Farm contractors and growers with small, wet or steep fields need to broadcast seed and fertiliser where a tractor would sink or crush the crop. The product is a folding battery hexacopter with a grain spreader, sold by catalogue through farm dealers. One person fills it, two lift it from a pickup, and it flies many short trips a day through dew, drizzle and fertiliser dust. It must follow the ground and sense obstacles ahead and behind.

Owners also run a spray kit, so hopper and spreader must come off by hand. The kit's 5 mm hoses run along the two front arms. Dealers stock one battery: 44.4 V, 16 Ah, 4.3 kg, 163 x 90 mm at its foot and 216 mm tall with its handle.

The maker has an assembly hall, a small machine shop and a test bench. It buys from the usual trade suppliers of castings, composites, plastics, sheet metal, rubber, turned parts, electronics and motors.

| Need | Target or limit |
|---|---|
| Volume | 3,000 a year |
| Payload | 10 kg, or 10 L of fertiliser |
| Hopper, light seed | at least 18 L |
| Empty mass with battery | at most 20 kg |
| Loaded hover, 20% charge left | at least 7 min |
| Grain size | 0.5 to 6 mm |
| Spreading rate | 10 kg/min |
| Swath | at least 4 m |
| Flow stopped, also on lost signal | within 1 s |
| Open, blades turning | within 2.1 x 2.1 m |
| Folded, blades on | within 1,350 x 700 x 900 mm |
| Clearance under the spreader | at least 70 mm |
| Level landing | 3 times full weight |
| Factory cost without battery | at most €2,200 |

## Design

**What the rotors must lift**

At the limits I have 20 kg of craft and 10 kg of grain: 294 N, or 49 N a rotor. I want more than twice that for gusts and climbs, so I look for a unit that peaks near 117 N. A bought pod with motor, bearings, speed controller and tube clamp does this on 23 inch folding blades.

My mass budget comes to 17.4 kg, so loaded hover needs 27.4 x 9.81 / 6 = 45 N a rotor. That draws 14 A, or 622 W against 900 W continuous. With thrust rising as speed squared to 117 N at 6,500 rpm, hover is near 4,030 rpm. At 85% efficiency the torque is 622 x 0.85 / 422 = 1.25 N m, against 1.3 rated. At 30 kg it would be 1.37, so I can't spend the whole mass allowance. Even the hover's 4% rests on an assumed efficiency, and a long loaded climb at 20 A takes 888 x 0.85 / 475 = 1.59 N m. That is over the rating: a motor of higher continuous torque is needed before release.

Neighbouring rotors stand at least 659 mm apart and the blades sweep 594 mm, which leaves 65 mm between tips. Blades of 27 inches would hover on less power, but with the same gap the craft would grow to 2.17 m. The 23 inch blades give 1.89 x 1.81 m.

**Grain in the middle**

The load changes by 10 kg in a minute, so it must sit near the centre of lift. The hopper's neck is 10 mm ahead of it. Light seed also fills the upper bulb, which leans forward, so I estimate its centre at 25 mm ahead. That upsets the trim by 98 N x 25 mm = 2.5 N m, which the six rotors balance with about 1 N each, more in front and less behind. The battery stands upright behind, and the electronics sit in front. A battery over the hopper would block filling.

That splits the fuselage in two, joined by a pair of aluminium box beams, 20 x 60 x 1.5 mm, on which the hopper rests. At peak thrust the front three rotors bend them by 117 x (650 + 2 x 400) mm = 170 N m. Each beam takes half, and its section modulus of 3,255 mm³ gives 26 MPa. Even tripled beside a rivet nut's hole, that is well below the alloy's 240 MPa.

The bodies could be carbon plates on spacers, which need no moulds. But every plate is then cut and every cover added, 3,000 times a year. The cost target decides for moulded tubs in 30% glass-filled nylon, with hinge blocks, bosses and clip seats formed in. Most walls are 3 mm with at least 0.5 degrees of draft, inside corners are rounded, and slides form the sideways openings.

**Six arms that fold**

The arms are carbon tubes, 30 mm outside and 27 inside. At the body's face peak thrust gives 117 x 475 = 55.6 N m, or 61 MPa. Aluminium tubes of that size would add 0.4 kg.

Nose and tail arms fold down. The side arms fold along the flanks, the rear pair over the front. Their axes differ by 55 mm in height, so there are 25 mm between the tubes. Polyurethane clips hold them there.

Each joint opens like a book on an M6 bolt beside the tube. A lever latch needs a hook and strap on each arm, and wears into slack. I use a threaded collar instead: it runs along the arm, screws over two half shells and wedges them onto the tube. A side arm loads its joint with 117 x 0.502 = 59 N m. I estimate that the collar holds about 62, so this is the first thing to test. A fold that gives way brings the craft down, and 5% is too little margin for that: before release, collar and half shells must be made strong enough for 1.5 × 59 = 89 N m. Their new size has to be worked out, and will add some weight.

Folded, the craft measures about 1,190 x 600 x 814 mm. The nose and tail propellers must be turned crosswise first, because their hubs hang only 126 mm above the ground.

**From hopper to field**

The hopper is blow moulded in polyethylene, which fertiliser does not attack. Its mouth is narrower than its bulb, so an injection core could not leave it. Four thumb screws hold it to the beams, and three hold the spreader to its spigot.

A sliding shutter needs free room beside it as long as its opening. I choose a turning plate over three windows, which feeds the disc evenly and shuts in 60 degrees. The windows total 43 cm², and their narrow ends are 23 mm wide, nearly four of the largest grains. The gap over the plate is 0.3 mm, below the smallest grain. With 10 L of fertiliser above it, the plate carries about 51 N. At a friction of 0.3 on both its faces and a mean radius of 40 mm it needs 1.2 N m. The servo gives 0.8 N m continuously, and 22 teeth driving 67 make that 2.4. The rest is for grains caught at an edge. At 400 degrees a second it shuts in 0.46 s.

The disc is 220 mm across and turns at 1,200 rpm. Throwing 11 kg/min takes 0.183 kg/s x 126 rad/s x 0.11² m² = 0.28 N m. A motor under the disc would be simplest, but it is 48 mm tall and would leave at most 44 mm of ground clearance. It stands beside the throat instead, and a belt of 16 to 36 teeth turns its 0.13 N m into 0.29. The stainless shaft runs in two sealed bearings between lip seals.

**Standing on the ground**

Four legs splay by 20 degrees to two skids, all of 18 x 1.5 mm aluminium tube. A landing at three times 30 kg puts 221 N on each leg. A crossbar ties each left and right leg together and cuts the bending lever from 159 to 50 mm, which leaves about 40 MPa in the leg. The skid is worse off: if the ground bears only at its tip, 177 mm from the leg, it sees 132 MPa. The tubes are sawn and drilled, and moulded clamp halves join them, so nothing is welded.

The crossbars also carry the radars. The one that measures height hangs 13 mm higher than the disc's vanes, so the grain passes beneath it.

**Power and wiring**

Loaded hover takes 86 A in all. The battery drops onto a board that feeds the rear three rotors, and two 6 AWG leads run through the right beam to a second board for the front three. Soft plugs keep them off the sawn edges. Ribs hold the pack to 0.3 mm of play, within the 0.7 mm by which its contacts float. Each arm's lead runs inside its tube, with a loop in the body for the fold. The payload's circuits have their own fuses. The compass stands on 70 mm posts, away from the power leads.

**Building and servicing**

Beams and bodies go together first, then landing gear, arms, power boards and pods. The radars, hopper and spreader follow, then the electronics and canopies, and the propellers and battery last. In the field, the hopper and spreader come off with thumb screws and hand-tightened plugs, and the disc with a thumb wheel.

**Check against the brief**

- Payload: met in thrust, 702 N at peak against 269 N; missed in the motors' torque on long climbs, and in the folds, which hold about 62 of the 89 N m they need and must be strengthened, then tested at that load.
- Hopper: met; about 22 L by its sections, with a mark at 10 L for fertiliser.
- Empty mass: met on the budget, 17.4 kg.
- Hover: met; 12.8 Ah / 86 A = 8.9 min.
- Grain size: met by the gaps; bridging is to be tested.
- Rate: to be tested; 10 kg/min takes 0.25 of the disc's 0.29 N m, which leaves little for seals and stirrer. If their drag is measured at more than 0.04 N m, the disc needs a stronger motor.
- Swath: to be tested. The four legs stand in the grain's path and shade about 5% of the circle.
- Shut-off: met on command, 0.46 s. The spreader's own controller must also shut the gate when the signal is lost, with 0.54 s left to notice it; that delay is to be tested.
- Open and folded sizes: met, as above.
- Clearance: met, 79 mm under the disc's nut, and still 71 with the skids' foam sleeves pressed flat.
- Landing: the tubes hold, with 132 MPa in the skid, and about as much beside its screw holes, against 240; the nylon seats and clamps are to be tested.
- Removal by hand, and hose clips for the spray kit: met.
- Ground following and obstacle sensing: radars look down, ahead and behind; to be tested in flight.
- Drizzle and dust: to be tested. The canopies shed rain and the spreader's board is potted, but the rims have no gaskets, so it must not be hosed down. If water or dust reaches the boards, gaskets must be added.
- Volume: not shown. Moulding suits it, but the hall's hours per craft must be worked out.
- Cost: not costed. Moulded bodies, sawn tubes and bought rotor pods serve it, but suppliers' prices are still to be gathered.

Besides the folds and motors, one danger and one question remain. There is no stop button: the craft is disarmed by radio and isolated by pulling the battery. If the radio fails on the ground, that would mean reaching between turning blades. So the flight controller must be set to stop the rotors by itself when a landed craft loses its signal. A latching safety switch keeps them still while someone fills the hopper. It sits under the front body, where a hand reaches it below the level of the blades. The controller starts the rotors only when the switch's contact is closed, so a broken wire keeps them still too; in flight it ignores the switch. Both are to be tested. The stronger folds and motors are not in the model yet: it still has the collars and half shells that hold about 62 N m, and the motors rated at 1.3 N m.

At 27.4 kg the craft also passes the 25 kg above which many countries ask more of the pilot. Only loads under 7.6 kg avoid that. Whether owners can meet those rules must still be asked of the dealers.

design.py (build123d, millimetres) builds the pieces and their assembly, and ends with product, the parts list, where each made piece names the folder of its shop programs. Its other words: bodies: what moves as one, the first standing still; joins: how the copies of a body hold; joints: a tree, each at 0 in the pose drawn; stops: copies that meet at the end of a range; couples: gears, screws, belts and cables; order: each copy with the way it comes from, and how far; show: about six seconds of the product at work; limbs: a latch, tab or flap that bends as part of its piece; carries: the load of its use; yearly: how many are made in a year; spec: the ratings, loads, sizes and flows of such a product; drives: what moves each axis; tools: tool points with their payload; balances: it walks, flies, swims or balances; harnesses: wires and cables with their ends, holds and runs, cut to length. Part 1 of 4:

FILE: design.py
"""Folding spreader hexacopter of the 10 L class. The nose points to -y, and the craft's left is +x."""
import math
from functools import cache

from build123d import *


DRAFT = 0.6
WALL, SKIN = 3, 2
WALL_R, SKIN_R, HEAD_R, RIB_R = WALL / 2, SKIN / 2, 1.2, 0.8  # inside corners of bodies, canopies, spreader head and ribs
SHUT_OFF = 3  # degrees of lean where a mould's halves meet in a window

# Rotors
SIDE_ROTOR_X, SIDE_ROTOR_Y, END_ROTOR_Y = 610, 400, 650
FRONT_Z, END_Z, REAR_Z = 492, 524, 547
FRONT_SWEEP, REAR_SWEEP = 22, 25
SIDE_REACH, END_REACH = 475, 347
PEAK_THRUST = 117  # newtons a rotor; the rated load of 10 kg takes 45 in hover
ROTOR_AMPS, TRUNK_AMPS = 20, 64  # in a long loaded climb; loaded hover takes 14 A a rotor
POD_D, BELL_D, BELL_TOP, POD_SEAT, POD_MOUTH = 70, 68, 42, -42, -88
POD_SCREWS = [(x, y) for x in (-79, -69) for y in (-20, 20)]
POD_BEARING_Z, POD_BEARING_W, POD_SHOULDER_D = (12, 32), 5, 14  # two 688 bearings, seated on a shoulder that takes the thrust
HUB_SCREWS = [(x, y) for x in (-6, 6) for y in (-11, 11)]
PROP_RADIUS, PIVOT_X, BLADE_Z, BLADE_ROOT, STRAP = 297, 25, 50.5, 6, 4
PIVOT_D, PIVOT_SPIGOT, PIVOT_NIP, BLADE_WASHER = 7, 1, 0.05, 0.5  # each blade swings on a steel sleeve between two washers
HUB_TOP, STRAP_Z = BLADE_Z - BLADE_WASHER, BLADE_Z + BLADE_ROOT + BLADE_WASHER

# Folds, in an arm's own frame: x runs outward from the body's face, and the arm folds toward y
ARM_D, ARM_BORE, TUBE_START = 30, 27, -29
HINGE, HINGE_HOLE, HEEL = (-27, 24), 6.2, 15
HEEL_X = HINGE[0] + 14  # the heel stops the folded nose or tail arm on its socket's flange
FITTING_R, WEB_HALF, BRACE_X = 17.6, 16, -4  # neck and brace close a box between the hinge lug and the fitting's shell
RIVET_D, RIVET_HOLE, RIVET_X, RIVET_ANGLE = 3.2, 3.3, -14, 65  # two blind rivets pin each tube in its fitting
LUG_HALF, EAR_HALF, BLOCK_HALF, BLOCK_SIDE, BLOCK_WALL = 18.5, 21.5, 31, -24, 4.4
THREAD_D, THREAD_PITCH, THREAD_DEPTH, THREAD_FLAT, THREAD_PLAY = 40, 4, 1.2, 1.5, 0.2
THREAD_CORE, THREAD_TURNS, SHELL_EDGE = THREAD_D / 2 - THREAD_DEPTH, 4, -2
WEDGE = [(THREAD_CORE, 22), (THREAD_CORE - 1, 27)]
COLLAR_D, COLLAR_MOUTH, COLLAR_LENGTH, COLLAR_TURNS, COLLAR_RELIEF = 46, 1.6, 46, 7, (16, 23)
COLLAR_CHAMFER = 1  # in the mouth, where it passes over the half shell's flare
HOSE_CLIP_X, COVER_SCREWS, COVER = 218, [(-14, 14), (-39, 29)], 1.5
COVER_OUTLINE = [(0, BLOCK_SIDE), (0, 21), (-20, 37), (-52, 49), (-39, 8), (-43, BLOCK_SIDE)]
FRONT_BLOCK_TOP = [(-70, -21.2), (-BLOCK_WALL, -21.2), (-BLOCK_WALL, 10), (-70, 10)], [(-3, 13), (-3, 19.5), (-21, 34), (-80, 57), (-80, 13)]  # well and recess
REAR_BLOCK_TOP = ([(-70, -21.2), (-BLOCK_WALL, -21.2), (-BLOCK_WALL, -1.5), (-70, -14)],
                  [(-4, 2.5), (-4, 18.5), (-21, 33), (-80, 34), (-80, -11.8)])
SOCKET_DEPTH, SOCKET_FLANGE = 46, 4
SOCKET_FOOT, MOUTH_HALF = 48, 19.1  # flange and cheeks reach well past the heel
SOCKET_SCREWS = [(y, z) for y in (-14, 26) for z in (-32.5, 32.5)]
FACE_Y = END_ROTOR_Y - END_REACH - SOCKET_DEPTH

# Fuselage
FLOOR_Z, BAY_Y, FLANK_X, PAD_X = 454, 88, 118, 119
DECK_Z = FLOOR_Z + WALL
BEAM_X, BEAM_W, BEAM_H, BEAM_WALL, BEAM_HALF = 105, 20, 60, 1.5, 140
BEAM_R = 2  # clears the tubs' inside corners
BEAM_TOP = DECK_Z + BEAM_H
BEAM_WAY, BEAM_WAY_Z, PLUG_FLANGE, PLUG_TONGUE = (12, 16), 488, 2.5, 14  # the cables' window in each beam plug
CLIP_Y, CLIP_BASE, CLIP_JAW = 109, 3, 5.5
LIMITER_D, LIMITER_FLANGE = 8, 0.8  # steel sleeves take the beam bolts' load past the soft clips
CLIP_BOLTS = [(y, z) for y in (-12, 12) for z in (473, 503)]
NOSE = [(0, -318, 590), (89, -292, 590), (125, -231, 590), (125, -150, 590),
        (0, -273.4, FLOOR_Z), (80, -250, FLOOR_Z), (108, -222, FLOOR_Z), (108, -150, FLOOR_Z)]
FRONT_BOX = [(FLANK_X, -BAY_Y - 1), (FLANK_X, -146), (100, -175)]
FRONT_EAVE = [(119, -BAY_Y - 0.2), (142, -113), (135, -199), (120, -227.5), (60, -215)]
FRONT_RIM = [(-330, 590), (-290, 580), (-199, 531), (-112, 546), (-80, 558)]
CANOPY_EDGE = [(0, -319, 590), (89, -290, 583), (136, -199, 534), (143, -112, 549), (120, -BAY_Y + 0.5, 558)]
CANOPY_CROWN = [(74, -158, 647), (0, -162, 665)]
FRONT_CANOPY_SCREWS = [(50, -287, 588), (121.5, -212, 543), (130, -126, 548)]
CANOPY_HOLE, CANOPY_WELL = 4, 6.8  # 1 mm of room round each M3 screw and its head takes up the mouldings' scatter
REAR_RIM_Z = 571
REAR_BOX = [(FLANK_X, BAY_Y + 1), (FLANK_X, 192), (95, 204)]
TAIL = [(152, 210, 580), (100, 250, 580), (45, FACE_Y - 0.5, 580), (110, 190, 580), (42, FACE_Y - 1.6, 484),
        (97, 205, FLOOR_Z), (60, 222, FLOOR_Z), (100, 187.5, FLOOR_Z)]
REAR_CANOPY_SCREWS = [(146, 150, 579), (133, 213, 579), (38, 242, 583)]
WELL_X, WELL_BACK, BULKHEAD, TAIL_RIB = 82.5, 184, 3.9, [(32.5, 186), (39.4, 255)]
BULKHEAD_WAY, BULKHEAD_WAY_Z = (90, 107), 514  # at the top of each cable way
DRAINS = [(x, 178) for x in (-71, -40, 0, 40, 71)] + [(0, 195)]
FRONT_DRAINS = [(60, -210), (45, -104)]
BATTERY, BATTERY_Y, BATTERY_SOCKET_Y = (163, 90, 210), 138, 203
BATTERY_Z, WELL_DRAFT, GUIDE_PLAY, GUIDE_X, GUIDE_Y = DECK_Z + 3, 0.52, 0.3, 68, 28  # pack and well taper alike
BATTERY_PLUG, BATTERY_PLUG_BACK, CONTACT_FLOAT = (141, 190), 216, 0.7  # the plug's heights on the pack
SOCKET_BODY, SOCKET_NECK, SOCKET_SHOULDER, GASKET = (31, 10.5), (27, 6.5), 596, 3  # half widths
LATCH_Z, LATCH_FOOT, LATCH_LEAF, LATCH_BITE, LATCH_OPEN = REAR_RIM_Z + 40, 4, 3, 2.6, 6
LATCH_Y, LATCH_SCREWS = BATTERY_PLUG_BACK + 0.4, [(-9, 228), (9, 228)]

# Landing gear
LEG_D, LEG_WALL, LEG_SPLAY, LEG_Y = 18, 1.5, 20, 112
SKID_X, SKID_HALF, SLEEVE_D, SLEEVE_LENGTH = 259, 289, 34, 150
SKID_Z, CROSSBAR_Z = SLEEVE_D / 2, 153
LEG_FOOT, LEG_HEAD, SEAT_LENGTH, SEAT_FLANGE, SEAT_SCREW_Y = 10, 12, 58, 4, 18
SEAT_LUGS = [(17, -34), (17, -52)]
CROSS_TEE_LEFT, CROSS_TEE_RIGHT, SKID_TEE = (90 - LEG_SPLAY, 42), (90 + LEG_SPLAY, 42), (90, 36)  # angle, length of the branch
TEE_D, TEE_GAP, TEE_LUG, TEE_BOSS, CROSSBAR_END = 24, 0.5, 5, 11.5, 20
TEE_PIN, TEE_PIN_SEAT = 7, 12.6  # the locating screws, from the end and from the axis of the branch's tube; a second pair pins the sleeve's tube
CROSS_TEE_SCREWS, SKID_TEE_SCREWS = [(35, 14.5), (35, -14.5)], [(27, 14.5), (27, -14.5)]
RADAR_X, RADAR_Z, BRACKET_FACE, BRACKET_SOLE, CHEEK_X, CAP_SCREW_Z = (124, 128), (24, 32), -25, -23, 22, 14
SHELF_Y, SHELF_Z, HEIGHT_RADAR_DEPTH, HEIGHT_RADAR_LEAD = -10, -12.2, 19.5, 27  # close under the crossbar, so that the grain passes beneath
RADAR_SCREWS = [(x, y) for x in (-31, 31) for y in (-26, 26)]
RADAR_LEAD = 14

# Hopper
NECK_Y, HOPPER_WALL, HOPPER_TOP, SPIGOT_D, SPIGOT_Z = -10, 2.2, 812, 114, 183
LID = [(44, -151.5), (155, -124.5), (155, 52.5), (44, 79.5)]
MOUTH = [(44, -147.5), (149, -122), (152, NECK_Y), (150, 49.5), (44, 75.5)]
BUMPER_STEM, BUMPER_Z, BUMPER_FROM_CORNER = 9, HOPPER_TOP - 10, 26
LOCK_Z, LOCK_FACE, LOCK_ANGLES, LOCK_INSERT = 196, 63.5, (60, 180, 300), 6
LOCK_HOLE, LOCK_HOLE_Z, SPIGOT_END = 6, LOCK_Z + 0.48, SPIGOT_Z + 0.6  # the head hangs on the holes' lower edges
KEEPER_X, KEEPER_Y, KEEPER_STOP = BEAM_X + BEAM_W / 2, -5, 49.6
KEEPER_SCREWS, HOPPER_SCREWS, HOPPER_NUT = [(-32, 503), (32, 503)], [(-38, 534), (38, 534)], 7
FILL_MARK_Z = 601  # 10 L, the rated load of fertiliser; lighter seed may stand higher
RECESS_Y, MODULE_Z, MODULE_EAR, PLUG_Y = -62, 385, 34, -71
MODULE_PORTS = [(11.5 * k, 1) for k in (-1.5, -0.5, 0.5, 1.5)] + [(0, -1)]
MODULE_BOARD, MODULE_HOLES = (50, 34), [(-20.5, -12.5), (20.5, -12.5)]

# Spreader, about the neck's axis
SHROUD_D, DISC_D, DRUM_D, SHROUD_TOP = 250, 220, 184, 146
GATE_DECK_TOP, HEAD_TOP, TROUGH_Z = SHROUD_TOP + WALL, 207, 133
WINDOW_RADII, WINDOW_ARC, GATE_TRAVEL, GATE_PLATE = (25, 60.5), 54, 60, 3.2  # three windows of 43 cm2 in all
GEAR_MODULE, GATE_TEETH, PINION_TEETH, GEAR_WIDTH = 2, 67, 22, 8
SPLINE_D, SPLINE_DEPTH, SPLINE_TEETH = 5.9, 0.35, 25  # the standard 25T servo spline
SERVO_X, SERVO_PLATE_Z, SERVO_PLATE = GEAR_MODULE * (GATE_TEETH + PINION_TEETH) / 2, 164.5, 4
SERVO_POSTS, SERVO_SCREWS = [(105, -25), (105, 25)], [(SERVO_X + x, y) for x in (-5, 5) for y in (-14, 34)]  # a standard servo's 48 x 10 pattern
MOTOR_X, PULLEY_Z, BELT_Z = 135, 133.5, 138.5
DISC_PULLEY, MOTOR_PULLEY = (22.4, 25, 16, 8), (9.7, 13, 13, 5)  # GT2, 36 and 16 teeth: seat, flanges, hub and bore
MOTOR_SCREWS, BELT_TAKE_UP, KEY_HOLE = [(MOTOR_X, -17), (MOTOR_X, 17)], (-5, 1.5), 6  # the motor slides in to take the belt, and out to tighten it
SET_SCREW_Z, SET_SCREW_BITE, DIMPLE_D = 2, 1, 3.1  # the set screws enter a dimple in the shaft, and bear on the motor's flat
SHAFT_D, SHAFT_ENDS, SHAFT_THREAD_END, SHAFT_COLLAR = 8, (79, 176), 94, (10, 129.5, PULLEY_Z)
BEARING_Z, DISC_PIN_Z, STIRRER_PIN_Z = (124.5, 146.5), 111, 170
BEARING_SEAT, BEARING_FLOAT, CORED_SEAT, SEAL_SEAT = 16, 0.2, 13.5, 15.7  # reamed H7: the outer ring of a 688 bearing slides in
LOWER_SEAL_Z, DOWELS, DOWEL_D, DOWEL_DEPTH = BEARING_Z[0] - 1.5, [(0, -87), (0, 87)], 3, 5.3
STIRRER_REACH = 19.5
DISC_Z, VANES, NUT_FLOOR, OUTLET_Z = 92, 6, 2.5, 111
MOTOR_BOX = [(20, -51), (172, -51), (172, 51), (20, 51)]
HEAD_SCREWS = [(43, 74), (-43, 74), (-86, 0), (-43, -74), (43, -74), (156, -35), (156, 35)]
HEAD_GROMMETS = [(MOTOR_X + 5, 0), (118, -27)]

# Electrics
BOARD, POWER_BOARD, FRONT_BOARD, FRONT_BOARD_AT = 1.6, 2, (104, 90), (0, -160, 466)
FRONT_BOARD_HOLES = [(x, y) for x in (-47, 47) for y in (-40, 40)]
REAR_BOARD, REAR_BOARD_AT = (156, 44), (0, 212, 526)
SOCKET_EARS, EAR = [(-34.5, -5), (34.5, -5)], 3
REAR_BOARD_HOLES = [(-72, 12), (72, 12), *SOCKET_EARS]
BATTERY_PINS, BATTERY_PIN_HOLE = [(side * x, BATTERY_SOCKET_Y - REAR_BOARD_AT[1]) for side in (-1, 1) for x in (7.5, 13, 18.5, 24)], 3.7  # four to each pole
TERMINALS, TERMINAL_BASE, LUG, REAR_TRUNK_PADS, TRUNK_HOLE = [(-42, -12), (-42, 5)], 4, 1.6, [(-45, -13), (-62, -13)], 5.4
TERMINAL_PINS = [(x + 4.435 * i, y + 4.435 * j) for x, y in TERMINALS for i in (-1, 0, 1) for j in (-1, 0, 1)]  # the M5 board terminal's nine pins
PLATE_Z, PLATE, TOWERS = 545, 2, [(62, -228), (72, -135)]
RADAR_GROMMETS, POWER_SOCKET, MODULE_GROMMET_Z = [(78, -165), (100, 167)], (70, -108), 484
SAFETY_SWITCH = (-70, -108)  # under the floor, where a hand reaches it below the blades
AERIALS, ADAPTER_SCREWS, CAMERA_SCREWS = [(-40, -215), (40, -215)], [(-16, -220), (16, -220)], [(-24, -232), (24, -232)]
CAMERA_AT, CAMERA_LEAD, ADAPTER, CAMERA_FOOT, CAMERA_LENS = (0, -240, 456), (-9, 465), 4, 2.6, 32
NICHE_Y = CAMERA_AT[1] + 1  # the camera stands so deep in the nose that the folded arm clears its lens
PLATE_WINDOWS, TUBE_GROMMET_X = [(-44, -233), (44, -233)], 20
GNSS_AT, TRAY_POST_X, TRAY_POST = (0, -180), 44, 70  # the compass stands under the canopy's crown, far from the power leads
TRAY_POSTS = [(side * TRAY_POST_X, GNSS_AT[1]) for side in (1, -1)]
UNITS = {"Flight controller": ((0, -184), (72, 46, 16)), "Power unit": ((0, -140), (53, 34, 14)),
         "Receiver": ((0, -229), (50, 36, 13)), "Radar hub": ((88, -184), (30, 46, 14))}
UNIT_SOCKETS = {"Flight controller": {"pulses": (-20, 16, 10), "supply": (12, 16, 6), "radio": (8, -16, 4), "gnss": (-24, -8, 6), "can": (26, -8, 3), "switch": (-30, 4, 2)},
                "Power unit": {"5 V": (8, 4, 6), "12 V": (20, 6, 2)}, "Receiver": {"link": (8, -4, 4), "video": (-12, 2, 2)},
                "Radar hub": {"can": (-7, -15, 3), "supply": (-8, -2, 2), "radar 1": (-7, 16, 4), "radar 2": (7, 16, 4), "radar 3": (7, 2, 4)}}  # x, y, pins


# ---------------------------------------------------------------- features
ADD, CUT, KEEP, ASIDE = Mode.ADD, Mode.SUBTRACT, Mode.INTERSECT, Mode.PRIVATE
XY, XZ, YZ = Plane.XY, Plane.XZ, Plane.YZ
BOTH = (1, -1)


def tan(angle):
    return math.tan(math.radians(angle))


def polar(radius, angle, centre=(0, 0)):
    return (centre[0] + radius * math.cos(math.radians(angle)), centre[1] + radius * math.sin(math.radians(angle)))


def rect(x0, x1, y0, y1):
    return [(x0, y0), (x1, y0), (x1, y1), (x0, y1)]


def oblong(half, more=0, y=0):
    """A rectangle about (0, y), from its half widths."""
    return rect(-half[0] - more, half[0] + more, y - half[1] - more, y + half[1] + more)


def hexagon(flats, centre=(0, 0)):
    return [polar(flats / math.sqrt(3), 60 * k, centre) for k in range(6)]


def paired(points):
    """The points and their mirror images across x = 0; a half outline becomes a whole one."""
    return list(points) + [(-p[0], *p[1:]) for p in points[::-1] if p[0]]


def sided(points, side):
    return [(side * p[0], *p[1:]) for p in points]


def anticlockwise(points):
    area = sum(a[0] * b[1] - a[1] * b[0] for a, b in zip(points, points[1:] + points[:1]))
    return points if area > 0 else points[::-1]


def inset(points, gap):
    """The outline moved inward by gap."""
    corners, moved = [Vector(p) for p in anticlockwise(points)], []
    for before, here, after in zip(corners[-1:] + corners, corners, corners[1:] + corners[:1]):
        a, b = (Vector(0, 0, 1).cross(edge).normalized() for edge in (here - before, after - here))
        moved.append(tuple(here + (a + b) * gap / (1 + a.dot(b)))[:2])
    return moved


def sketch(plane, points, radius=0):
    with BuildSketch(plane) as outline:
        Polygon(*anticlockwise(points), align=None)
        if radius:
            fillet(outline.vertices(), radius)
    return outline.sketch


def pad(plane, points, start, end, draft=DRAFT, radius=0, mode=ADD):
    """An outline extruded from start to end above the plane, narrowing by the draft."""
    base = Plane(plane.offset(start).origin, z_dir=plane.z_dir * (end - start))
    block = extrude(sketch(plane.offset(start), points, radius), abs(end - start), dir=base.z_dir, mode=ASIDE).solid()
    if draft:
        block = block.draft([face for face in block.faces() if abs(face.normal_at().dot(base.z_dir)) < 0.5], base, draft)
    return block if mode == ASIDE else add(block, mode=mode)


def pocket(plane, points, mouth, floor, draft=DRAFT, radius=0):
    return pad(plane, points, mouth, floor, draft, radius, CUT)


def web(plane, points, half, draft=DRAFT, radius=0, mode=ADD):
    """An outline extruded to both sides of a parting plane, with draft."""
    above, below = (pad(plane, points, 0, side * half, draft, radius, ASIDE) for side in BOTH)
    add(above + below, mode=mode)


def barrel(plane, spots, diameter, half, draft=DRAFT, mode=ADD):
    """Round bosses or holes to both sides of a parting plane, with draft."""
    end = diameter / 2 + half * tan(draft) * (1 if mode == CUT else -1)
    add([turned(plane, [(0, -half), (end, -half), (diameter / 2, 0), (end, half), (0, half)], spot, ASIDE) for spot in spots], mode=mode)


def turned(plane, profile, at=(0, 0), mode=ADD, start=0, arc=360):
    """A (radius, height) profile revolved about the plane's normal."""
    centre = plane.from_local_coords((*at, 0))
    spoke = plane.x_dir.rotate(Axis((0, 0, 0), plane.z_dir), start)
    section = sketch(Plane(centre, spoke, spoke.cross(plane.z_dir)), profile)
    return revolve(section, Axis(centre, plane.z_dir), arc, mode=mode)


def post(plane, spots, diameter, start, end, draft=DRAFT, mode=ADD):
    """Round bosses, narrowing from start to end by the draft."""
    profile = [(0, start), (diameter / 2, start), (diameter / 2 - abs(end - start) * tan(draft), end), (0, end)]
    bosses = [turned(plane, profile, spot, ASIDE) for spot in spots]
    return bosses if mode == ASIDE else add(bosses, mode=mode)


def hole(plane, spots, diameter, mouth, floor, draft=0):
    return post(plane, spots, diameter, mouth, floor, draft, CUT)


def facets(corners, wall=0, open_to=None, mode=ADD):
    """A symmetric, convex, faceted block through the corners, with every facet moved in by wall, but for the one that looks along open_to."""
    hull = ConvexPolyhedron(paired(corners), mode=ASIDE)
    block, normals = Solid.make_box(1200, 1200, 1200, Plane((-600, -600, -200))), []
    for face in hull.faces().sort_by(SortBy.AREA, reverse=True):
        normal = face.normal_at()
        if any(normal.get_angle(other) < 1 for other in normals):
            continue
        normals.append(normal)
        gap = -2 if open_to and normal.dot(Vector(open_to)) > 0.999 else wall
        block = block.split(Plane(face.center() - normal * gap, z_dir=normal), Keep.BOTTOM)
    return block if mode == ASIDE else add(block, mode=mode)


def facing(point, way, x_dir=None):
    """The place of a screw, nut or plug at a point, with its z along way."""
    return Location(Plane(origin=point, x_dir=x_dir, z_dir=way))


def rounded(corners, radius):
    """A faceted block with rounded edges."""
    return offset(facets(corners, radius, mode=ASIDE), radius, mode=ASIDE)


def core_out(rooms, radius):
    """Cuts out flat-sided rooms with all their corners rounded."""
    add([offset(offset(room, -radius, kind=Kind.INTERSECTION, mode=ASIDE), radius, mode=ASIDE) for room in rooms], mode=CUT)


def creases(part, least=3, inside=False):
    """The edges at which two faces meet at more than the least angle, or only the inside corners among them."""
    normals = {}
    for face in part.faces():
        for edge in face.edges():
            normals.setdefault(edge, []).append(face.normal_at(edge @ 0.5))
    return [edge for edge, pair in normals.items() if pair[0].get_angle(pair[-1]) > least and (not inside or pair[0].cross(pair[-1]).dot(edge % 0.5) < 0)]


def round_inside(builder, radius, where=lambda middle: True, least=30):
    """Fillets the inside corners of the piece as built so far; where chooses among them by their middles."""
    fillet([edge for edge in creases(builder.part, least, inside=True) if where(edge @ 0.5)], radius)


def level(z, points):
    return [(x, y, z) for x, y in points]


def gear_teeth(teeth, numbers, first, z):
    """Involute teeth of 20 degrees, with backlash; tooth 0 points along the angle first."""
    pitch = GEAR_MODULE * teeth / 2
    base, root = pitch * math.cos(math.radians(20)), pitch - 1.25 * GEAR_MODULE

    def unrolled(radius):
        pressure = math.acos(min(base / radius, 1))
        return math.degrees(math.tan(pressure) - pressure)

    half = 90 / teeth - math.degrees(0.08 / pitch) + unrolled(pitch)
    flanks = [[polar(r, side * (half - unrolled(r))) for r in (max(base, root), pitch, pitch + GEAR_MODULE)] for side in BOTH]
    with BuildSketch() as tooth:
        with BuildLine():
            for flank in flanks:
                ThreePointArc(*flank)
            Line(flanks[0][2], flanks[1][2])
            Polyline(flanks[0][0], polar(root - 1, half), polar(root - 1, -half), flanks[1][0])
        make_face()
    return [Location((0, 0, z), first + 360 * k / teeth) * tooth.sketch for k in numbers]


class Arm:
    """Where an arm stands: its rotor, its heading, the way it folds, and its propeller's sense and angle."""

    def __init__(self, name, rotor, heading, spin, clock):
        self.name, self.rotor, self.heading, self.spin, self.clock = name, Vector(rotor), heading, spin, clock
        self.out, self.at_side = Vector(polar(1, heading)), bool(rotor[0])
        self.reach = SIDE_REACH if self.at_side else END_REACH
        axis = Vector(0, 0, -math.copysign(1, rotor[0] * rotor[1])) if self.at_side else self.out.cross(Vector(0, 0, -1))
        self.plane = Plane(self.rotor - self.out * self.reach, self.out, axis)
        self.place, self.hinge = Location(self.plane), self.plane.from_local_coords(HINGE)
        self.fold = 90 + self.at_side * (FRONT_SWEEP if rotor[1] < 0 else REAR_SWEEP)
        self.pod, self.hub = Location(rotor, heading), Location(rotor, clock)
        self.blades = [self.hub * Rot(0, 0, turn) * Pos(PIVOT_X, 0, BLADE_Z) for turn in (0, 180)]


# Neighbouring rotors turn opposite ways, so the left and right propellers are not mirror images
ARMS = [Arm("nose", (0, -END_ROTOR_Y, END_Z), -90, 1, 0),
        Arm("front left", (SIDE_ROTOR_X, -SIDE_ROTOR_Y, FRONT_Z), -FRONT_SWEEP, -1, 67),
        Arm("rear left", (SIDE_ROTOR_X, SIDE_ROTOR_Y, REAR_Z), REAR_SWEEP, 1, 114),
        Arm("tail", (0, END_ROTOR_Y, END_Z), 90, -1, 180),
        Arm("rear right", (-SIDE_ROTOR_X, SIDE_ROTOR_Y, REAR_Z), 180 - REAR_SWEEP, 1, 248),
        Arm("front right", (-SIDE_ROTOR_X, -SIDE_ROTOR_Y, FRONT_Z), 180 + FRONT_SWEEP, -1, 291)]
END_ARMS, FRONT_ARMS, REAR_ARMS = [ARMS[0], ARMS[3]], [ARMS[1], ARMS[5]], [ARMS[2], ARMS[4]]


# ---------------------------------------------------------------- arms and folds
def thread_turns(tip, flat, turns):
    """Whole turns of the folds' right-handed 60 degree thread along z; each starts in the gap between the half shells."""
    foot, start = THREAD_CORE - 0.3, 269
    wide = flat / 2 + (tip - foot) * tan(30)
    section = sketch(XZ, [(tip, -flat / 2), (foot, -wide), (foot, wide), (tip, flat / 2)])
    turn = sweep(section, Edge.make_helix(THREAD_PITCH, THREAD_PITCH, tip), is_frenet=True, mode=ASIDE)
    return [Location((0, 0, (k + start / 360) * THREAD_PITCH), start) * turn for k in turns]


@cache
def threaded_cone(start):
    """A fold's thread along x. Its tapered tip lets the collar wedge both half shells onto the tube."""
    with BuildPart() as cone:
        turned(XY, [(0, start), (THREAD_CORE, start), *WEDGE, (0, WEDGE[1][1])], start=91)
        for turn in thread_turns(THREAD_D / 2, THREAD_FLAT - 2 * THREAD_PLAY, range(THREAD_TURNS)):
            add(turn)
    return Location(YZ) * cone.part


def threaded_shell(plane):
    """A fold's fixed half shell, which flares at its root."""
    flare = turned(YZ, [(0, -1.5), (THREAD_CORE + 1.4, -1.5), (THREAD_CORE + 1.4, -0.5), (THREAD_CORE - 0.2, 1.5), (0, 1.5)], mode=ASIDE)
    for ring in (threaded_cone(-2), flare):
        add(Location(plane) * ring.split(XZ.offset(0.01 - SHELL_EDGE)))
    hole(Plane(plane.origin, plane.y_dir, plane.x_dir), [(0, 0)], ARM_D + 0.1, WEDGE[1][1] + 1, -6)


RIVET_SEATS = [Plane((RIVET_X, 0, 0), (1, 0, 0), (0, *polar(1, side * RIVET_ANGLE))).offset(FITTING_R) for side in BOTH]


def rivet_holes():
    for seat in RIVET_SEATS:
        hole(seat, [(0, 0)], RIVET_HOLE, 1, -6)


def make_root_fitting(drilled=True):
    """Bonded and riveted to the tube: a ring, the braced hinge lug with its heel, and the moving half of the collar's thread."""
    back, x, y = TUBE_START - 2, *HINGE
    with BuildPart() as fitting:
        turned(YZ, [(13, back), (18, back + 0.4), (18, -21.6), (13, -21)])
        add(threaded_cone(-23) & turned(YZ, [(14, -24), (FITTING_R, -24), (FITTING_R, 0.4), (22, 1.4), (22, 30), (14, 30)], mode=ASIDE, start=-86, arc=172))
        barrel(XY, [HINGE], 13.8, LUG_HALF)
        web(XY, rect(x - 2, x + 2, 6, y), WEB_HALF)
        web(XY, [(x, y + 4.5), (x, y), (BRACE_X - 2, 15.5), (BRACE_X - 2, 6), (BRACE_X + 2, 6), (BRACE_X + 2, 18)], WEB_HALF)
        web(XY, [(x, y + 1), (HEEL_X - 2, y + HEEL), (HEEL_X + 2, y + HEEL), (-3, 16.5), (x, 16.5)], 2)
        web(XY, rect(HEEL_X - 1.6, HEEL_X + 1.6, y - 4, y + HEEL - 0.02), 15)
        hole(YZ, [(0, 0)], ARM_D + 0.1, TUBE_START, WEDGE[1][1] + 1, -0.55)
        barrel(XY, [HINGE], 6.1, 19, mode=CUT)
        if drilled:
            rivet_holes()
    return fitting.part


def make_collar(threaded=True):
    """Moulded with a plain bore, into which the thread is then turned. It tightens on its taper; the gap at its mouth takes up scatter and wear."""
    grip, r, root = 35, COLLAR_D / 2, THREAD_D / 2 + THREAD_PLAY
    with BuildPart() as collar:
        turned(XY, [(THREAD_CORE + 0.1, COLLAR_MOUTH), (r, COLLAR_MOUTH), (r - 0.5, grip), (18.2, COLLAR_LENGTH - 2), (17.2, COLLAR_LENGTH), (15.2, COLLAR_LENGTH),
                    (15.3, COLLAR_LENGTH - 4), (WEDGE[1][0] - 0.2, grip + 1), (WEDGE[1][0] + 0.02, WEDGE[1][1]), (WEDGE[0][0] - 0.18, WEDGE[0][1] + 1)])
        hole(XY, [polar(r + 0.6, 15 * k + 7.5) for k in range(24)], 2.2, 3, grip + 6, -1)
        if threaded:
            hole(XY, [(0, 0)], 2 * (THREAD_CORE + THREAD_PLAY), 0, COLLAR_RELIEF[1])
            hole(XY, [(0, 0)], 2 * (THREAD_CORE + THREAD_PLAY + COLLAR_CHAMFER), COLLAR_MOUTH, COLLAR_MOUTH + COLLAR_CHAMFER, 45)
            hole(XY, [(0, 0)], 2 * root + 0.2, *COLLAR_RELIEF)
            for turn in thread_turns(root, THREAD_FLAT, range(-1, THREAD_TURNS)):
                add(turn, mode=CUT)
    return collar.part


def socket_mouth():
    """The room in which the nose or tail arm's root swings."""
    with BuildPart() as mouth:
        pad(XZ, rect(HINGE[0] - HEEL - 0.14, 0.1 - BLOCK_WALL, -MOUTH_HALF, MOUTH_HALF), -SOCKET_FOOT, 21)
        fillet(mouth.edges().filter_by(lambda edge: edge.center().Y < 30), WALL_R)
        pad(XZ, rect(-10, 30, -MOUTH_HALF, MOUTH_HALF), -SOCKET_FOOT, -SHELL_EDGE)
    return mouth.part


def make_end_socket():
    """Carries the nose or the tail arm: a flange, two ribbed cheeks and the fixed half of the thread."""
    back, front = -SOCKET_DEPTH, SOCKET_FLANGE - SOCKET_DEPTH
    with BuildPart() as socket:
        web(XY, rect(back - 1, front + SOCKET_SCREWS[1][1] * tan(DRAFT), -25, SOCKET_FOOT), 37.5)
        web(XY, [(back, -24), (0, -24), (0, 12), (-18, SOCKET_FOOT - 3), (back, SOCKET_FOOT - 1)], 26)
        pocket(YZ, rect(-40, SOCKET_FOOT + 2, -40, 40), back, back - 2, 0)
        round_inside(socket, RIB_R, lambda middle: abs(middle.Z) > 25)
        threaded_shell(XY)
        add(socket_mouth(), mode=CUT)
        cells = [rect(x, x + 11.5, y, y + 10) for x in (-41.5, -28, -14.5) for y in (-21, -9, 3)] + [[(-41.5, 15), (-5.5, 15), (-20, SOCKET_FOOT - 6), (-41.5, SOCKET_FOOT - 4)]]
        core_out([pad(XY, cell, side * 27, side * EAR_HALF, 2, mode=ASIDE) for cell in cells for side in BOTH], RIB_R)
        hole(XY, [HINGE], HINGE_HOLE, -23, 23)
        hole(YZ, [(3, 0)], 26, back, front + 1, 1)
        hole(YZ, SOCKET_SCREWS, 4.5, back, front + 1, 1)
    return socket.part


def make_arm_tube(reach):
    """Bought to length; once bonded, it is drilled through the fitting's rivet holes."""
    with BuildPart() as tube:
        with BuildSketch(YZ.offset(TUBE_START)):
            Circle(ARM_D / 2)
            Circle(ARM_BORE / 2, mode=CUT)
        extrude(amount=reach + POD_SEAT - TUBE_START)
        rivet_holes()
    return tube.part


def make_hose_clip():
    """A slit band on each front arm; its jaws take the hose when the spray tank is fitted."""
    with BuildPart() as clip:
        barrel(XY, [(0, 0)], ARM_D + 5, 4)
        web(XY, rect(-4.5, 4.5, -33, -15), 4, radius=2)
        barrel(XY, [(0, 0)], ARM_D, 4, mode=CUT)
        barrel(XY, [(0, -28.5)], 5, 4, mode=CUT)
        web(XY, rect(-0.8, 0.8, -35, -10), 4, -DRAFT, mode=CUT)
        hole(YZ, [(-21.5, 0)], 3.2, -6, 6)
    return clip.part


def make_parking_clip(arm, back):
    """A springy C whose lips give 1.5 mm each to take a folded arm, on a ribbed web and a base that is bolted to the flank."""
    centre = (arm.hinge.X + HINGE[1], arm.rotor.Z)
    heights = [z for x, z in back if x < PAD_X + CLIP_BASE]
    with BuildPart() as clip:
        web(XZ, rect(PAD_X - 1, PAD_X + CLIP_BASE + CLIP_BOLTS[2][0] * tan(DRAFT), min(heights) - 1, max(heights) + 1), 18)
        pocket(YZ, rect(-20, 20, 400, 600), PAD_X, PAD_X - 2, 0)
        web(XZ, back, 6, 1)
        barrel(XZ, [centre], ARM_D + 2 * CLIP_JAW, 7)
        web(XZ, [centre, polar(40, -68, centre), (centre[0] + 40, centre[1]), polar(40, 68, centre)], 7, -1, mode=CUT)
        for side in BOTH:
            web(XZ, [(centre[0] + x, centre[1] + side * z) for x, z in ((3, 13.5), (9, 13.5), (20, 16), (19, 19), (4, 18))], 6.8, 1, 1)
        barrel(XZ, [centre], ARM_D, 7, mode=CUT)
        for side in BOTH:
            ribs = [rect(x, x + 2, 460, 560) for x in range(132, 170, 11)] + [rect(115, 185, z, z + 2) for z in range(480, 545, 11)]
            cells = pad(XZ, inset(back, 2.4), side * 6.5, side * 1.5, 2, mode=ASIDE)
            cells = cells.cut(*post(XZ, [centre], ARM_D + 2 * CLIP_JAW + 0.5, side, side * 7, 2, ASIDE), *(pad(XZ, rib, side, side * 7, 2, mode=ASIDE) for rib in ribs))
            add([cell for cell in cells.solids() if cell.volume > 35], mode=CUT)
        hole(YZ, CLIP_BOLTS, LIMITER_D, PAD_X, PAD_X + 4, 1)
    return clip.part


def make_front_clip():
    return make_parking_clip(REAR_ARMS[0], [(120, 466), (130, 468), (146, 486), (155, 508), (178, 532), (171, 546), (139, 509), (120, 509)])


def make_rear_clip():
    return make_parking_clip(FRONT_ARMS[0], [(120, 466), (125, 467), (161, 498), (174, 509), (135, 551), (120, 552)])


# ---------------------------------------------------------------- fuselage
def block_outline(arm):
    """The plan of a side arm's hinge block, in the arm's frame."""
    heel = arm.plane.to_local_coords(Vector(math.copysign(110, arm.rotor.X), math.copysign(128, arm.rotor.Y), arm.rotor.Z))
    return [(0, BLOCK_SIDE), (0, 21), (-20, 37), (heel.X, heel.Y), (heel.X, BLOCK_SIDE)]


def block_layer(arm, points, start, end, draft=DRAFT):
    """A solid between two heights above an arm's axis."""
    up = arm.plane.z_dir.Z
    return pad(arm.plane, points, up * start, up * end, draft, mode=ASIDE)


def block_hollows(arm, skin, guard):
    """What is hollow in a hinge block: the gap between its ears, the well and recess from above, and the ribs' cells from below."""
    side, end, z = math.copysign(1, arm.rotor.X), math.copysign(1, arm.rotor.Y), arm.rotor.Z
    edge = arm.plane.from_local_coords((-60, -19)).Y
    gap = pad(YZ, rect(edge + end * 30, end * 127, z - 19.4, z + 19.4), arm.hinge.X + side * 60, side * 100, mode=ASIDE)
    reach = [(40, SHELL_EDGE), (-2.5, SHELL_EDGE), (-51.2, -21), (-110, -21), (-110, 110), (40, 110)]
    gap = (gap & block_layer(arm, reach, -30, 30, 0)).cut(skin)
    window = pad(YZ, rect(edge, edge - end * 30, z - 13, z + 13), side * 140, side * 102, 1, 6, ASIDE)
    well, recess = FRONT_BLOCK_TOP if end < 0 else REAR_BLOCK_TOP
    above = [block_layer(arm, well, 40, -18.6), block_layer(arm, recess, 40, EAR_HALF, 1)]
    cells = [rect(x, x + 16, y, y + 15.5) for x in (-73, -55, -37, -19) for y in (-21, -3.5)] + [rect(-90, -39, 14, 32)]
    cells.append([(-3, 14), (-3, 19.5), (-21, 34), (-37, 34), (-37, 14)])
    if end < 0:
        cells.append([(-26, 36), (-76, 58), (-76, 34), (-40, 34), (-38, 36)])
    below = [block_layer(arm, cell, -BLOCK_HALF - 3, -EAR_HALF, 1) for cell in cells]
    return [*gap.solids(), window], [s for a in above for s in a.cut(guard).solids()], [s for b in below for s in b.cut(skin).solids() if s.volume > 200]


def finish_blocks(arms, skin, guard):
    for arm in arms:
        pocket(Plane(arm.plane.origin, arm.out, arm.plane.y_dir), [(0, 0), (-0.4, 36), (2, 36), (2, -36), (-0.4, -36)], -30, 30, 0)
        threaded_shell(arm.plane)
        hole(arm.plane, [HINGE], HINGE_HOLE, -23, 23)
    sideways, above, below = zip(*(block_hollows(arm, skin, guard) for arm in arms))
    gaps, windows = zip(*sideways)
    add(list(windows), mode=CUT)
    core_out(gaps, WALL_R)
    core_out(sum(above, []), WALL_R)
    core_out(sum(below, []), RIB_R)


def beam_windows(end):
    return [pad(XZ, rect(side * (BEAM_X - 10.5), side * (BEAM_X + 10), DECK_Z, BEAM_TOP + 0.5), -end * (BAY_Y - 2), -end * (BAY_Y + 6), 0, 1, ASIDE) for side in BOTH]


def frame_holes(end):
    """Where a body meets the beams, the clips, the leg seats and the nose or tail socket."""
    add(beam_windows(end), mode=CUT)
    for side in BOTH:
        hole(YZ, [(end * CLIP_Y + y, z) for y, z in CLIP_BOLTS], 4.5, side * PAD_X, side * 114, 1)
    hole(XY, paired([(BEAM_X, end * LEG_Y + side * SEAT_SCREW_Y) for side in BOTH]), 4.5, FLOOR_Z, DECK_Z)
    hole(XZ, [(x, END_Z - y) for y, x in SOCKET_SCREWS], 4.5, -end * FACE_Y, -end * (FACE_Y - 5), 1)
    hole(XZ, [(0, END_Z - 3)], 26, -end * FACE_Y, -end * (FACE_Y - 5), 1)


def canopy_bosses(screws, feet):
    """Bosses for the brass inserts that a canopy is screwed to."""
    for (x, y, z), foot in zip(screws, feet):
        post(XY, paired([(x, y)]), 8, z - SKIN, foot, -DRAFT)
        hole(XY, paired([(x, y)]), 4, z - SKIN, z - SKIN - 5)
        hole(XY, paired([(x, y)]), 3.6, z - SKIN - 5, foot + 0.5, DRAFT)


def tower_cores(spots, top):
    return post(XY, spots, 4 + 2 * (top - 14 - FLOOR_Z + 1) * tan(3), FLOOR_Z - 1, top - 14, 3, ASIDE)


def towers(spots, top, skin):
    """Tall screw bosses, cored from below."""
    add([tower & skin for tower in post(XY, spots, 8, top, FLOOR_Z + 1, -3, ASIDE)])
    add(tower_cores(spots, top), mode=CUT)
    hole(XY, spots, 2.4, top, top - 11, DRAFT)


@cache
def front_eave():
    return pad(XY, paired(FRONT_EAVE), FRONT_Z + 19.6, 560, mode=ASIDE)


@cache
def front_skin():
    with BuildPart() as skin:
        facets(NOSE)
        pad(XY, paired(FRONT_BOX), FLOOR_Z, FRONT_Z + 22, -DRAFT)
    return skin.part


@cache
def front_room():
    with BuildPart() as room:
        facets(NOSE, WALL, (0, 0, 1))
        pad(XY, inset(paired(FRONT_BOX), WALL), DECK_Z, FRONT_Z + 24, -DRAFT)
        pad(XY, inset(paired(FRONT_EAVE), WALL + 0.15), FRONT_Z + 22.5, 591, -DRAFT)
        panel = pad(XY, rect(-65.5, 65.5, -330, -FACE_Y + 4), FLOOR_Z, 590, mode=ASIDE)
        add(panel.split(Plane((0, -FACE_Y, 555), z_dir=(0, 1, 4)), Keep.BOTTOM), mode=CUT)
        pocket(XY, rect(-55.5, 55.5, -330, NICHE_Y + 3.2), FLOOR_Z, 477)
    return room.part


def front_guard():
    """The side walls."""
    return pad(XY, inset(paired(FRONT_EAVE[:3] + [(115, -238)]), -0.9), 460, 560, mode=ASIDE)


def over_front_rim():
    return pad(YZ, [(-400, 590), *FRONT_RIM, (0, 558), (0, 700), (-400, 700)], -300, 300, 0, mode=ASIDE)


def make_front_body():
    """A ribbed tub for the electronics, with the nose socket's panel and two hinge blocks."""
    skin = front_skin()
    with BuildPart() as body:
        add([skin, front_eave()] + [block_layer(arm, block_outline(arm), -BLOCK_HALF, BLOCK_HALF, 0) for arm in FRONT_ARMS])
        loft([sketch(XZ.offset(FACE_Y + depth), paired([(62 + depth / 80, 440), (61 + depth / 80, 549 + depth / 4), (58, 552 + depth / 4)])) for depth in (0, 64)], ruled=True, mode=CUT)
        pocket(XZ, rect(-52, 52, 440, 473.5), -NICHE_Y, 270, -1)
        round_inside(body, WALL_R, lambda middle: middle.Y < NICHE_Y + 0.5)
        for side in BOTH:
            pad(YZ, rect(-CLIP_Y - 17, -CLIP_Y + 17, 463, 510), side * 117, side * PAD_X)
            top, shoulder, foot = (Vector(p) for p in sided([NOSE[0], NOSE[1], NOSE[5]], side))
            cheek = Plane(foot, (shoulder - top) * side, (foot - top).cross(shoulder - top) * side)
            pad(cheek, sided([(-18, 4), (-1, 4), (-2.5, 72), (-23, 72)], side), -0.5, 1.5, 35)
            for x in (-17, -12, -7):
                pocket(cheek, sided([(x + 1.5, 20), (x + 4.5, 20), (x + 1.8, 68), (x - 2.8, 68)], side), 1.6, 0.1, 35)
        add(over_front_rim(), mode=CUT)
        core_out([front_room().solid()], WALL_R)
        ribs = [rect(-92, 92, y - 1, y + 1) for y in (-200, -180, -148, -120)] + [rect(x - 1, x + 1, NICHE_Y + 2, -90) for x in (-28, 0, 28)]
        add([pad(XY, rib, DECK_Z - 1, DECK_Z + 4, 1, mode=ASIDE) for rib in ribs])
        add([pad(XY, sided(rect(116.5, 135, y - 1, y + 1), side), FRONT_Z + 22, 528, 1, mode=ASIDE) for y in (-190, -172) for side in BOTH])
        frame_holes(-1)
        canopy_bosses(FRONT_CANOPY_SCREWS, (561.5, FRONT_Z + 22, FRONT_Z + 22))
        towers(paired(TOWERS), PLATE_Z, skin + front_eave())
        bosses = [(x, FRONT_BOARD_AT[1] + y) for x, y in FRONT_BOARD_HOLES]
        post(XY, bosses + ADAPTER_SCREWS, 7, DECK_Z - 1, FRONT_BOARD_AT[2], 1)
        hole(XY, bosses, 2.4, FRONT_BOARD_AT[2], DECK_Z, DRAFT)
        hole(XY, ADAPTER_SCREWS, 2.4, FLOOR_Z, FLOOR_Z + 9.5, DRAFT)
        hole(XY, RADAR_GROMMETS[:1], 10, FLOOR_Z, DECK_Z)
        hole(XY, paired(FRONT_DRAINS), 3, FLOOR_Z, DECK_Z)
        hole(XZ, [CAMERA_LEAD], 10.2, 1 - NICHE_Y, -4 - NICHE_Y, 1)
        hole(XY, [POWER_SOCKET, SAFETY_SWITCH], 12.2, FLOOR_Z, DECK_Z)
        hole(XY, AERIALS, 6, FLOOR_Z, DECK_Z)
        hole(XZ, [(0, MODULE_GROMMET_Z)], 18, BAY_Y - 1, BAY_Y + 5)
        finish_blocks(FRONT_ARMS, skin, front_guard())
        spots = [tuple(arm.plane.from_local_coords(spot))[:2] for arm in FRONT_ARMS for spot in COVER_SCREWS]
        post(XY, spots, 7, FRONT_Z + EAR_HALF - 0.5, FRONT_Z + BLOCK_HALF, 1)
        hole(XY, spots, 2.4, FRONT_Z + BLOCK_HALF, FRONT_Z + EAR_HALF, DRAFT)
    return body.part


@cache
def rear_skin():
    with BuildPart() as skin:
        facets(TAIL)
        pad(XY, paired(REAR_BOX), FLOOR_Z, 580, -DRAFT)
    return skin.part


@cache
def rear_room():
    with BuildPart() as room:
        facets(TAIL, WALL, (0, 0, 1))
        pad(XY, inset(paired(REAR_BOX), WALL), DECK_Z, 581, -DRAFT)
        flanks = pad(XY, rect(WALL - FLANK_X, FLANK_X - WALL, WELL_BACK, 200), DECK_Z, 581, -DRAFT, mode=ASIDE)
        add(flanks.split(XY.offset(REAR_Z - BLOCK_HALF + WALL)))
    return room.part


def rear_guard():
    return pad(XY, rect(-120.1, 120.1, 80, 260), 520, 600, mode=ASIDE)


def tail_boss_cores():
    return post(XY, paired([REAR_CANOPY_SCREWS[2][:2]]), 5.6, FLOOR_Z - 1, 542, mode=ASIDE)


def bulkhead_ways():
    """Two cable ways through the bulkhead; they are open below, and drain the tub."""
    return [pad(XY, sided(rect(*BULKHEAD_WAY, WELL_BACK, WELL_BACK + BULKHEAD), side), BULKHEAD_WAY_Z, FLOOR_Z - 1, -SHUT_OFF, mode=ASIDE) for side in BOTH]


def rear_walls():
    """The bulkhead, the battery well's two side walls, and the two tail ribs, which dip under the battery board."""
    plans = [rect(-119, 119, WELL_BACK, WELL_BACK + BULKHEAD)] + [rect(side * WELL_X, side * (WELL_X + BULKHEAD), BAY_Y, WELL_BACK + 2.8) for side in BOTH]
    rib = [(x - 1.8, y) for x, y in TAIL_RIB] + [(x + 1.8, y) for x, y in TAIL_RIB[::-1]]
    dip = pad(XY, rect(-50, 50, 180, 235.5), REAR_RIM_Z, REAR_BOARD_AT[2] - 3, mode=ASIDE)
    return ([pad(XY, plan, DECK_Z - 1, REAR_RIM_Z - 0.5, WELL_DRAFT, mode=ASIDE) for plan in plans]
            + [pad(XY, sided(rib, side), DECK_Z - 1, REAR_RIM_Z - 2, WELL_DRAFT, mode=ASIDE).cut(dip) for side in BOTH])


def battery_guides():
    """Two tall ribs on each wall of the well hold the pack closer than its contacts float."""
    x, y = (size / 2 + GUIDE_PLAY for size in BATTERY[:2])
    ribs = [rect(side * x, side * (x + 3), BATTERY_Y + end * GUIDE_Y - 2, BATTERY_Y + end * GUIDE_Y + 2) for side in BOTH for end in BOTH]
    ribs += [rect(side * GUIDE_X - 2, side * GUIDE_X + 2, BATTERY_Y + end * y, BATTERY_Y + end * (y + 3.2)) for side in BOTH for end in BOTH]
    return [pad(XY, rib, DECK_Z - 1, REAR_RIM_Z - 3, WELL_DRAFT, mode=ASIDE) for rib in ribs]


def make_rear_body():
    """A tub with the battery well. A bulkhead ties the two hinge blocks together, and two ribs tie the tail socket's pad to it."""
    skin = rear_skin()
    with BuildPart() as body:
        add([skin] + [block_layer(arm, block_outline(arm), -BLOCK_HALF, BLOCK_HALF, 0) for arm in REAR_ARMS])
        pocket(XY, rect(-300, 300, 0, 300), REAR_RIM_Z, 600, 0)
        round_inside(body, WALL_R)
        for side in BOTH:
            pad(YZ, rect(CLIP_Y - 17, CLIP_Y + 17, 463, 510), side * 117, side * PAD_X)
        pad(XZ, rect(-38, 38, END_Z - 38, END_Z + 26), 2 - FACE_Y, -FACE_Y)
        core_out(rear_room().cut(*rear_walls()).solids(), WALL_R)
        add([pad(XY, rect(x - 1, x + 1, 90, WELL_BACK + 1), DECK_Z - 1, BATTERY_Z, 1, mode=ASIDE) for x in (-60, -20, 20, 60)])
        add(battery_guides())
        frame_holes(1)
        hole(XY, RADAR_GROMMETS[1:], 18, FLOOR_Z, DECK_Z)
        for x, y, z in paired(REAR_CANOPY_SCREWS[1:]):
            add(post(XY, [(x, y)], 7.4, z - SKIN, FLOOR_Z, -DRAFT, ASIDE)[0] & facets(TAIL, 1, (0, 0, 1), ASIDE))
            hole(XY, [(x, y)], 4, z - SKIN, z - SKIN - 5)
            hole(XY, [(x, y)], 3.6, z - SKIN - 5, z - (19 if abs(x) > FLANK_X else 38), DRAFT)
        towers([(x, REAR_BOARD_AT[1] + y) for x, y in REAR_BOARD_HOLES], REAR_BOARD_AT[2], facets(TAIL, 1, mode=ASIDE))
        add(tail_boss_cores() + bulkhead_ways(), mode=CUT)
        hole(XY, DRAINS, 4, FLOOR_Z, DECK_Z)
        finish_blocks(REAR_ARMS, skin, rear_guard())
        canopy_bosses(REAR_CANOPY_SCREWS[:1], [REAR_Z + 21])
    return body.part


def screw_wells(screws, skin):
    """Sunk seats for a canopy's screws."""
    for x, y, z in paired(screws):
        add(post(XY, [(x, y)], CANOPY_WELL + 3, z - SKIN, z + 30, -1, ASIDE)[0] & skin)
        hole(XY, [(x, y)], CANOPY_WELL, z, z + 40, -1)
        hole(XY, [(x, y)], CANOPY_HOLE, z, z - SKIN)


def front_canopy_form(wall):
    skirt = inset(paired([corner[:2] for corner in CANOPY_EDGE]), -1.5)
    return facets(CANOPY_EDGE + CANOPY_CROWN + level(500, [(round(x, 3), y) for x, y in skirt if x > -1]), wall, mode=ASIDE)

def make_front_canopy():  # the canopies shed rain, but have no gaskets round their rims
    with BuildPart() as canopy:
        add(front_canopy_form(0))
        add(offset(front_canopy_form(SKIN + SKIN_R), SKIN_R, mode=ASIDE), mode=CUT)
        add(over_front_rim(), mode=KEEP)
        screw_wells(FRONT_CANOPY_SCREWS, front_canopy_form(1))
    return canopy.part


def rear_canopy_lobes(wall):
    """Two flat wings over the hinges, a raised U round the battery, and a hump behind its plug."""
    z, lean, below = REAR_RIM_Z, 14, (0, 0, -1) if wall else None
    wings = [(120, 126), (178, 156), (189, 180), (170, 222), (101, 251), (46, 258)]
    raised = level(z, [(121, BAY_Y - 1), (125, 205), (92, 247), (45, 255)]) + level(z + 29, [(110, BAY_Y + 2), (113.5, 201), (85, 238), (43, 245)])
    hump = level(z + 5, [(62, 215), (46, 256)]) + level(LATCH_Z, [(48, 222), (32, 247)])
    return [pad(XY, inset(paired(wings), wall * (1 - tan(lean))), z - wall, z + 10 - wall, lean, mode=ASIDE), facets(raised, wall, below, ASIDE), facets(hump, wall, below, ASIDE)]


@cache
def rear_canopy_form(wall):
    with BuildPart() as form:
        add(rear_canopy_lobes(wall))
    return form.part


def battery_opening():
    return pad(XY, rect(-WELL_X - 1, WELL_X + 1, 80, WELL_BACK + 1), REAR_RIM_Z - 1, 620, -1, SKIN_R, ASIDE)


def make_rear_canopy():
    """A skirt continues the well's walls, and a deck roofs the battery board; only the socket's neck passes it."""
    with BuildPart() as canopy:
        add(rear_canopy_form(0))
        round_inside(canopy, SKIN_R, lambda middle: middle.Z > REAR_RIM_Z + 9.5)
        skirt = pad(XY, rect(-WELL_X - 3.3, WELL_X + 3.3, 80, WELL_BACK + 3.3), REAR_RIM_Z + 28, REAR_RIM_Z - 5, mode=ASIDE)
        core_out([lobe.cut(skirt).solid() for lobe in rear_canopy_lobes(SKIN)], SKIN_R)
        add(battery_opening(), mode=CUT)
        pocket(XY, oblong(SOCKET_NECK, 0.3, BATTERY_SOCKET_Y), SOCKET_SHOULDER + 1, SOCKET_SHOULDER + 5, -1, 1.3)
        post(XY, LATCH_SCREWS, 8, LATCH_Z - 1, LATCH_Z - 8, 1)
        hole(XY, LATCH_SCREWS, 4, LATCH_Z, LATCH_Z - 5)
        hole(XY, LATCH_SCREWS, 3.6, LATCH_Z - 5, LATCH_Z - 6.5)
        screw_wells(REAR_CANOPY_SCREWS, rear_canopy_form(1))
    return canopy.part


def make_socket_gasket():
    """Closed-cell foam on the socket's shoulder; the canopy squeezes it by a third."""
    with BuildPart() as gasket:
        pad(XY, oblong(SOCKET_BODY), 0, GASKET, 0, 2)
        pocket(XY, oblong(SOCKET_NECK), 0, GASKET, 0, 1)
    return gasket.part


def make_battery_latch():
    """A leaf whose hook snaps over the battery's plug; a thumb on its tip presses it back."""
    y, back, hook, foot = LATCH_Y, LATCH_Y + LATCH_LEAF, BATTERY_Z + BATTERY_PLUG[1] + 0.1, LATCH_Z + LATCH_FOOT + LATCH_SCREWS[1][0] * tan(DRAFT)
    tip = BATTERY_PLUG_BACK - LATCH_BITE
    with BuildPart() as latch:
        web(YZ, [(y, LATCH_Z - 1), (238, LATCH_Z - 1), (238, foot), (back + 1.5, foot), (back, foot + 1.5), (back - 0.8, hook + 7), (back + 3.5, hook + 19),
                 (back + 1.3, hook + 20), (tip, hook + 1), (tip, hook), (y, hook)], 15)
        split(bisect_by=XY.offset(LATCH_Z))
        hole(XY, LATCH_SCREWS, 3.4, LATCH_Z, foot + 1, 1)
    return latch.part


def beam_holes():
    """The rivet nuts' holes: (y, z) of those in the outer flank, for the bodies and for the keeper of either side, and y of those in the sole."""
    flank = [(end * CLIP_Y + y, z) for end in BOTH for y, z in CLIP_BOLTS] + [(side * KEEPER_Y + y, z) for side in BOTH for y, z in KEEPER_SCREWS]
    return ([(y, z - DECK_Z) for y, z in flank], [end * LEG_Y + side * SEAT_SCREW_Y for end in (-1, 1) for side in BOTH])


def make_beam():
    across, under = beam_holes()
    with BuildPart() as beam:
        section = rect(-BEAM_W / 2, BEAM_W / 2, 0, BEAM_H)
        pad(XZ, section, -BEAM_HALF, BEAM_HALF, 0, BEAM_R)
        pocket(XZ, inset(section, BEAM_WALL), -BEAM_HALF, BEAM_HALF, 0, BEAM_R - BEAM_WALL)
        hole(YZ, across, 6, 0, BEAM_W)
        hole(XY, [(0, y) for y in under], 6, 0, BEAM_WALL)
    return beam.part


def make_beam_plug():
    """Pressed into a beam's end, it keeps the cables off the sawn edge; the trunk is tied to its two tongues."""
    section, (x, y) = (BEAM_W / 2, BEAM_H / 2), (size / 2 for size in BEAM_WAY)
    way = BEAM_WAY_Z - DECK_Z - BEAM_H / 2
    with BuildPart() as plug:
        pad(XY, oblong(section, -0.2), 0, PLUG_FLANGE, 1, BEAM_R)
        pad(XY, oblong(section, 0.15 - BEAM_WALL), 0, -6, 2, 1)
        pocket(XY, oblong(section, -3.4), -6, 0, 1, 1)
        for side in BOTH:
            pad(XY, rect(-3.5, 3.5, way + side * (y + 0.1), way + side * (y + 3.1)), PLUG_FLANGE, PLUG_TONGUE)
        pocket(XY, oblong((x, y), 0, way), PLUG_FLANGE, 0, 1, 3)
    return plug.part


# ---------------------------------------------------------------- landing gear
def leg_x(z):
    return SKID_X - (z - SKID_Z) * tan(LEG_SPLAY)


LEG_LENGTH = round((FLOOR_Z - SKID_Z) / math.cos(math.radians(LEG_SPLAY))) - LEG_FOOT - LEG_HEAD
CROSSBAR_LENGTH = round(2 * (leg_x(CROSSBAR_Z) - CROSSBAR_END))
SKID_LENGTH = 2 * SKID_HALF - 8
CROSS_TEE_PIN = (CROSSBAR_Z - SKID_Z) / math.cos(math.radians(LEG_SPLAY)) - LEG_FOOT
SKID_PINS = [SKID_LENGTH / 2 + end * LEG_Y for end in BOTH]


def make_gear_tube(length, pins, cross_pins=()):
    with BuildPart() as tube:
        with BuildSketch():
            Circle(LEG_D / 2)
            Circle(LEG_D / 2 - LEG_WALL, mode=CUT)
        extrude(amount=length)
        for z in pins:
            hole(YZ, [(0, z)], 2.4, -LEG_D, LEG_D)
        for z in cross_pins:
            hole(XZ, [(0, z)], 2.4, -LEG_D, LEG_D)
    return tube.part


def make_leg():
    return make_gear_tube(LEG_LENGTH, [TEE_PIN], [CROSS_TEE_PIN])


def make_crossbar():
    return make_gear_tube(CROSSBAR_LENGTH, [TEE_PIN, CROSSBAR_LENGTH - TEE_PIN])


def make_skid():
    return make_gear_tube(SKID_LENGTH, SKID_PINS)


def make_skid_sleeve():
    with BuildPart() as sleeve:
        post(XY, [(0, 0)], SLEEVE_D, 0, SLEEVE_LENGTH, 0)
        fillet(sleeve.edges().filter_by(GeomType.CIRCLE), 5)
        hole(XY, [(0, 0)], LEG_D - 0.5, 0, SLEEVE_LENGTH)
    return sleeve.part


SEAT_FACE = Plane.XY.rotated((0, LEG_SPLAY, 0))


def make_leg_seat(drilled=True):
    """A slit socket along -z under a slanted flange. Bore and flange holes are drilled after moulding."""
    with BuildPart() as seat:
        turned(XY, [(0, 8), (12.5, 8), (12.5, 1 - SEAT_LENGTH), (8, -SEAT_LENGTH), (0, -SEAT_LENGTH)])
        side_view = Plane((0, 0, 0), SEAT_FACE.x_dir, (0, -1, 0))
        web(side_view, rect(-17, 18, -SEAT_FLANGE - SEAT_SCREW_Y * tan(DRAFT), 1), 23)
        web(XZ, [(-17, 3), (-11, -40), (-10, 3)], 1.5)
        barrel(XZ, SEAT_LUGS, 10, 4, 1)
        for x, z in SEAT_LUGS:
            web(XZ, rect(10, x, z - 4.5, z + 4.5), 4, 1)
        pocket(SEAT_FACE, rect(-40, 40, -40, 40), 0, 20, 0)
        mouth, end = (LEG_D / 2, LEG_D / 2) if drilled else (LEG_D / 2 - 0.2, LEG_D / 2 - 0.7)
        turned(XY, [(0, -SEAT_LENGTH), (mouth, -SEAT_LENGTH), (end, -LEG_HEAD), (6, (end - 6) * tan(31) - LEG_HEAD), (6, 4 - LEG_HEAD), (0, 4 - LEG_HEAD)], mode=CUT)
        hole(XY, [(0, 0)], 18, 8, 3 - LEG_HEAD, 1)
        pocket(XY, rect(5, 25, -1.1, 1.1), -SEAT_LENGTH, -22)
        hole(XZ, SEAT_LUGS, 4.3, -5, 5)
        if drilled:
            hole(SEAT_FACE, [(BEAM_X - leg_x(FLOOR_Z), side * SEAT_SCREW_Y) for side in BOTH], 4.5, 0, -6)
    return seat.part


def tee_axis(angle):
    return Plane((0, 0, 0), (0, 0, -1), (*polar(1, angle), 0))


def tee_bores(angle, length):
    """The tubes' seats. They end in flat cones, on which the mould's halves shut."""
    r = LEG_D / 2
    sleeve, branch = [(0, -23), (r, -22), (r, 22), (0, 23)], [(0, 0), (r - 1, 0), (r, LEG_FOOT - 0.5), (r, length), (0, length + 1)]
    return [turned(tee_axis(angle), sleeve, mode=ASIDE), turned(tee_axis(0), branch, mode=ASIDE)]
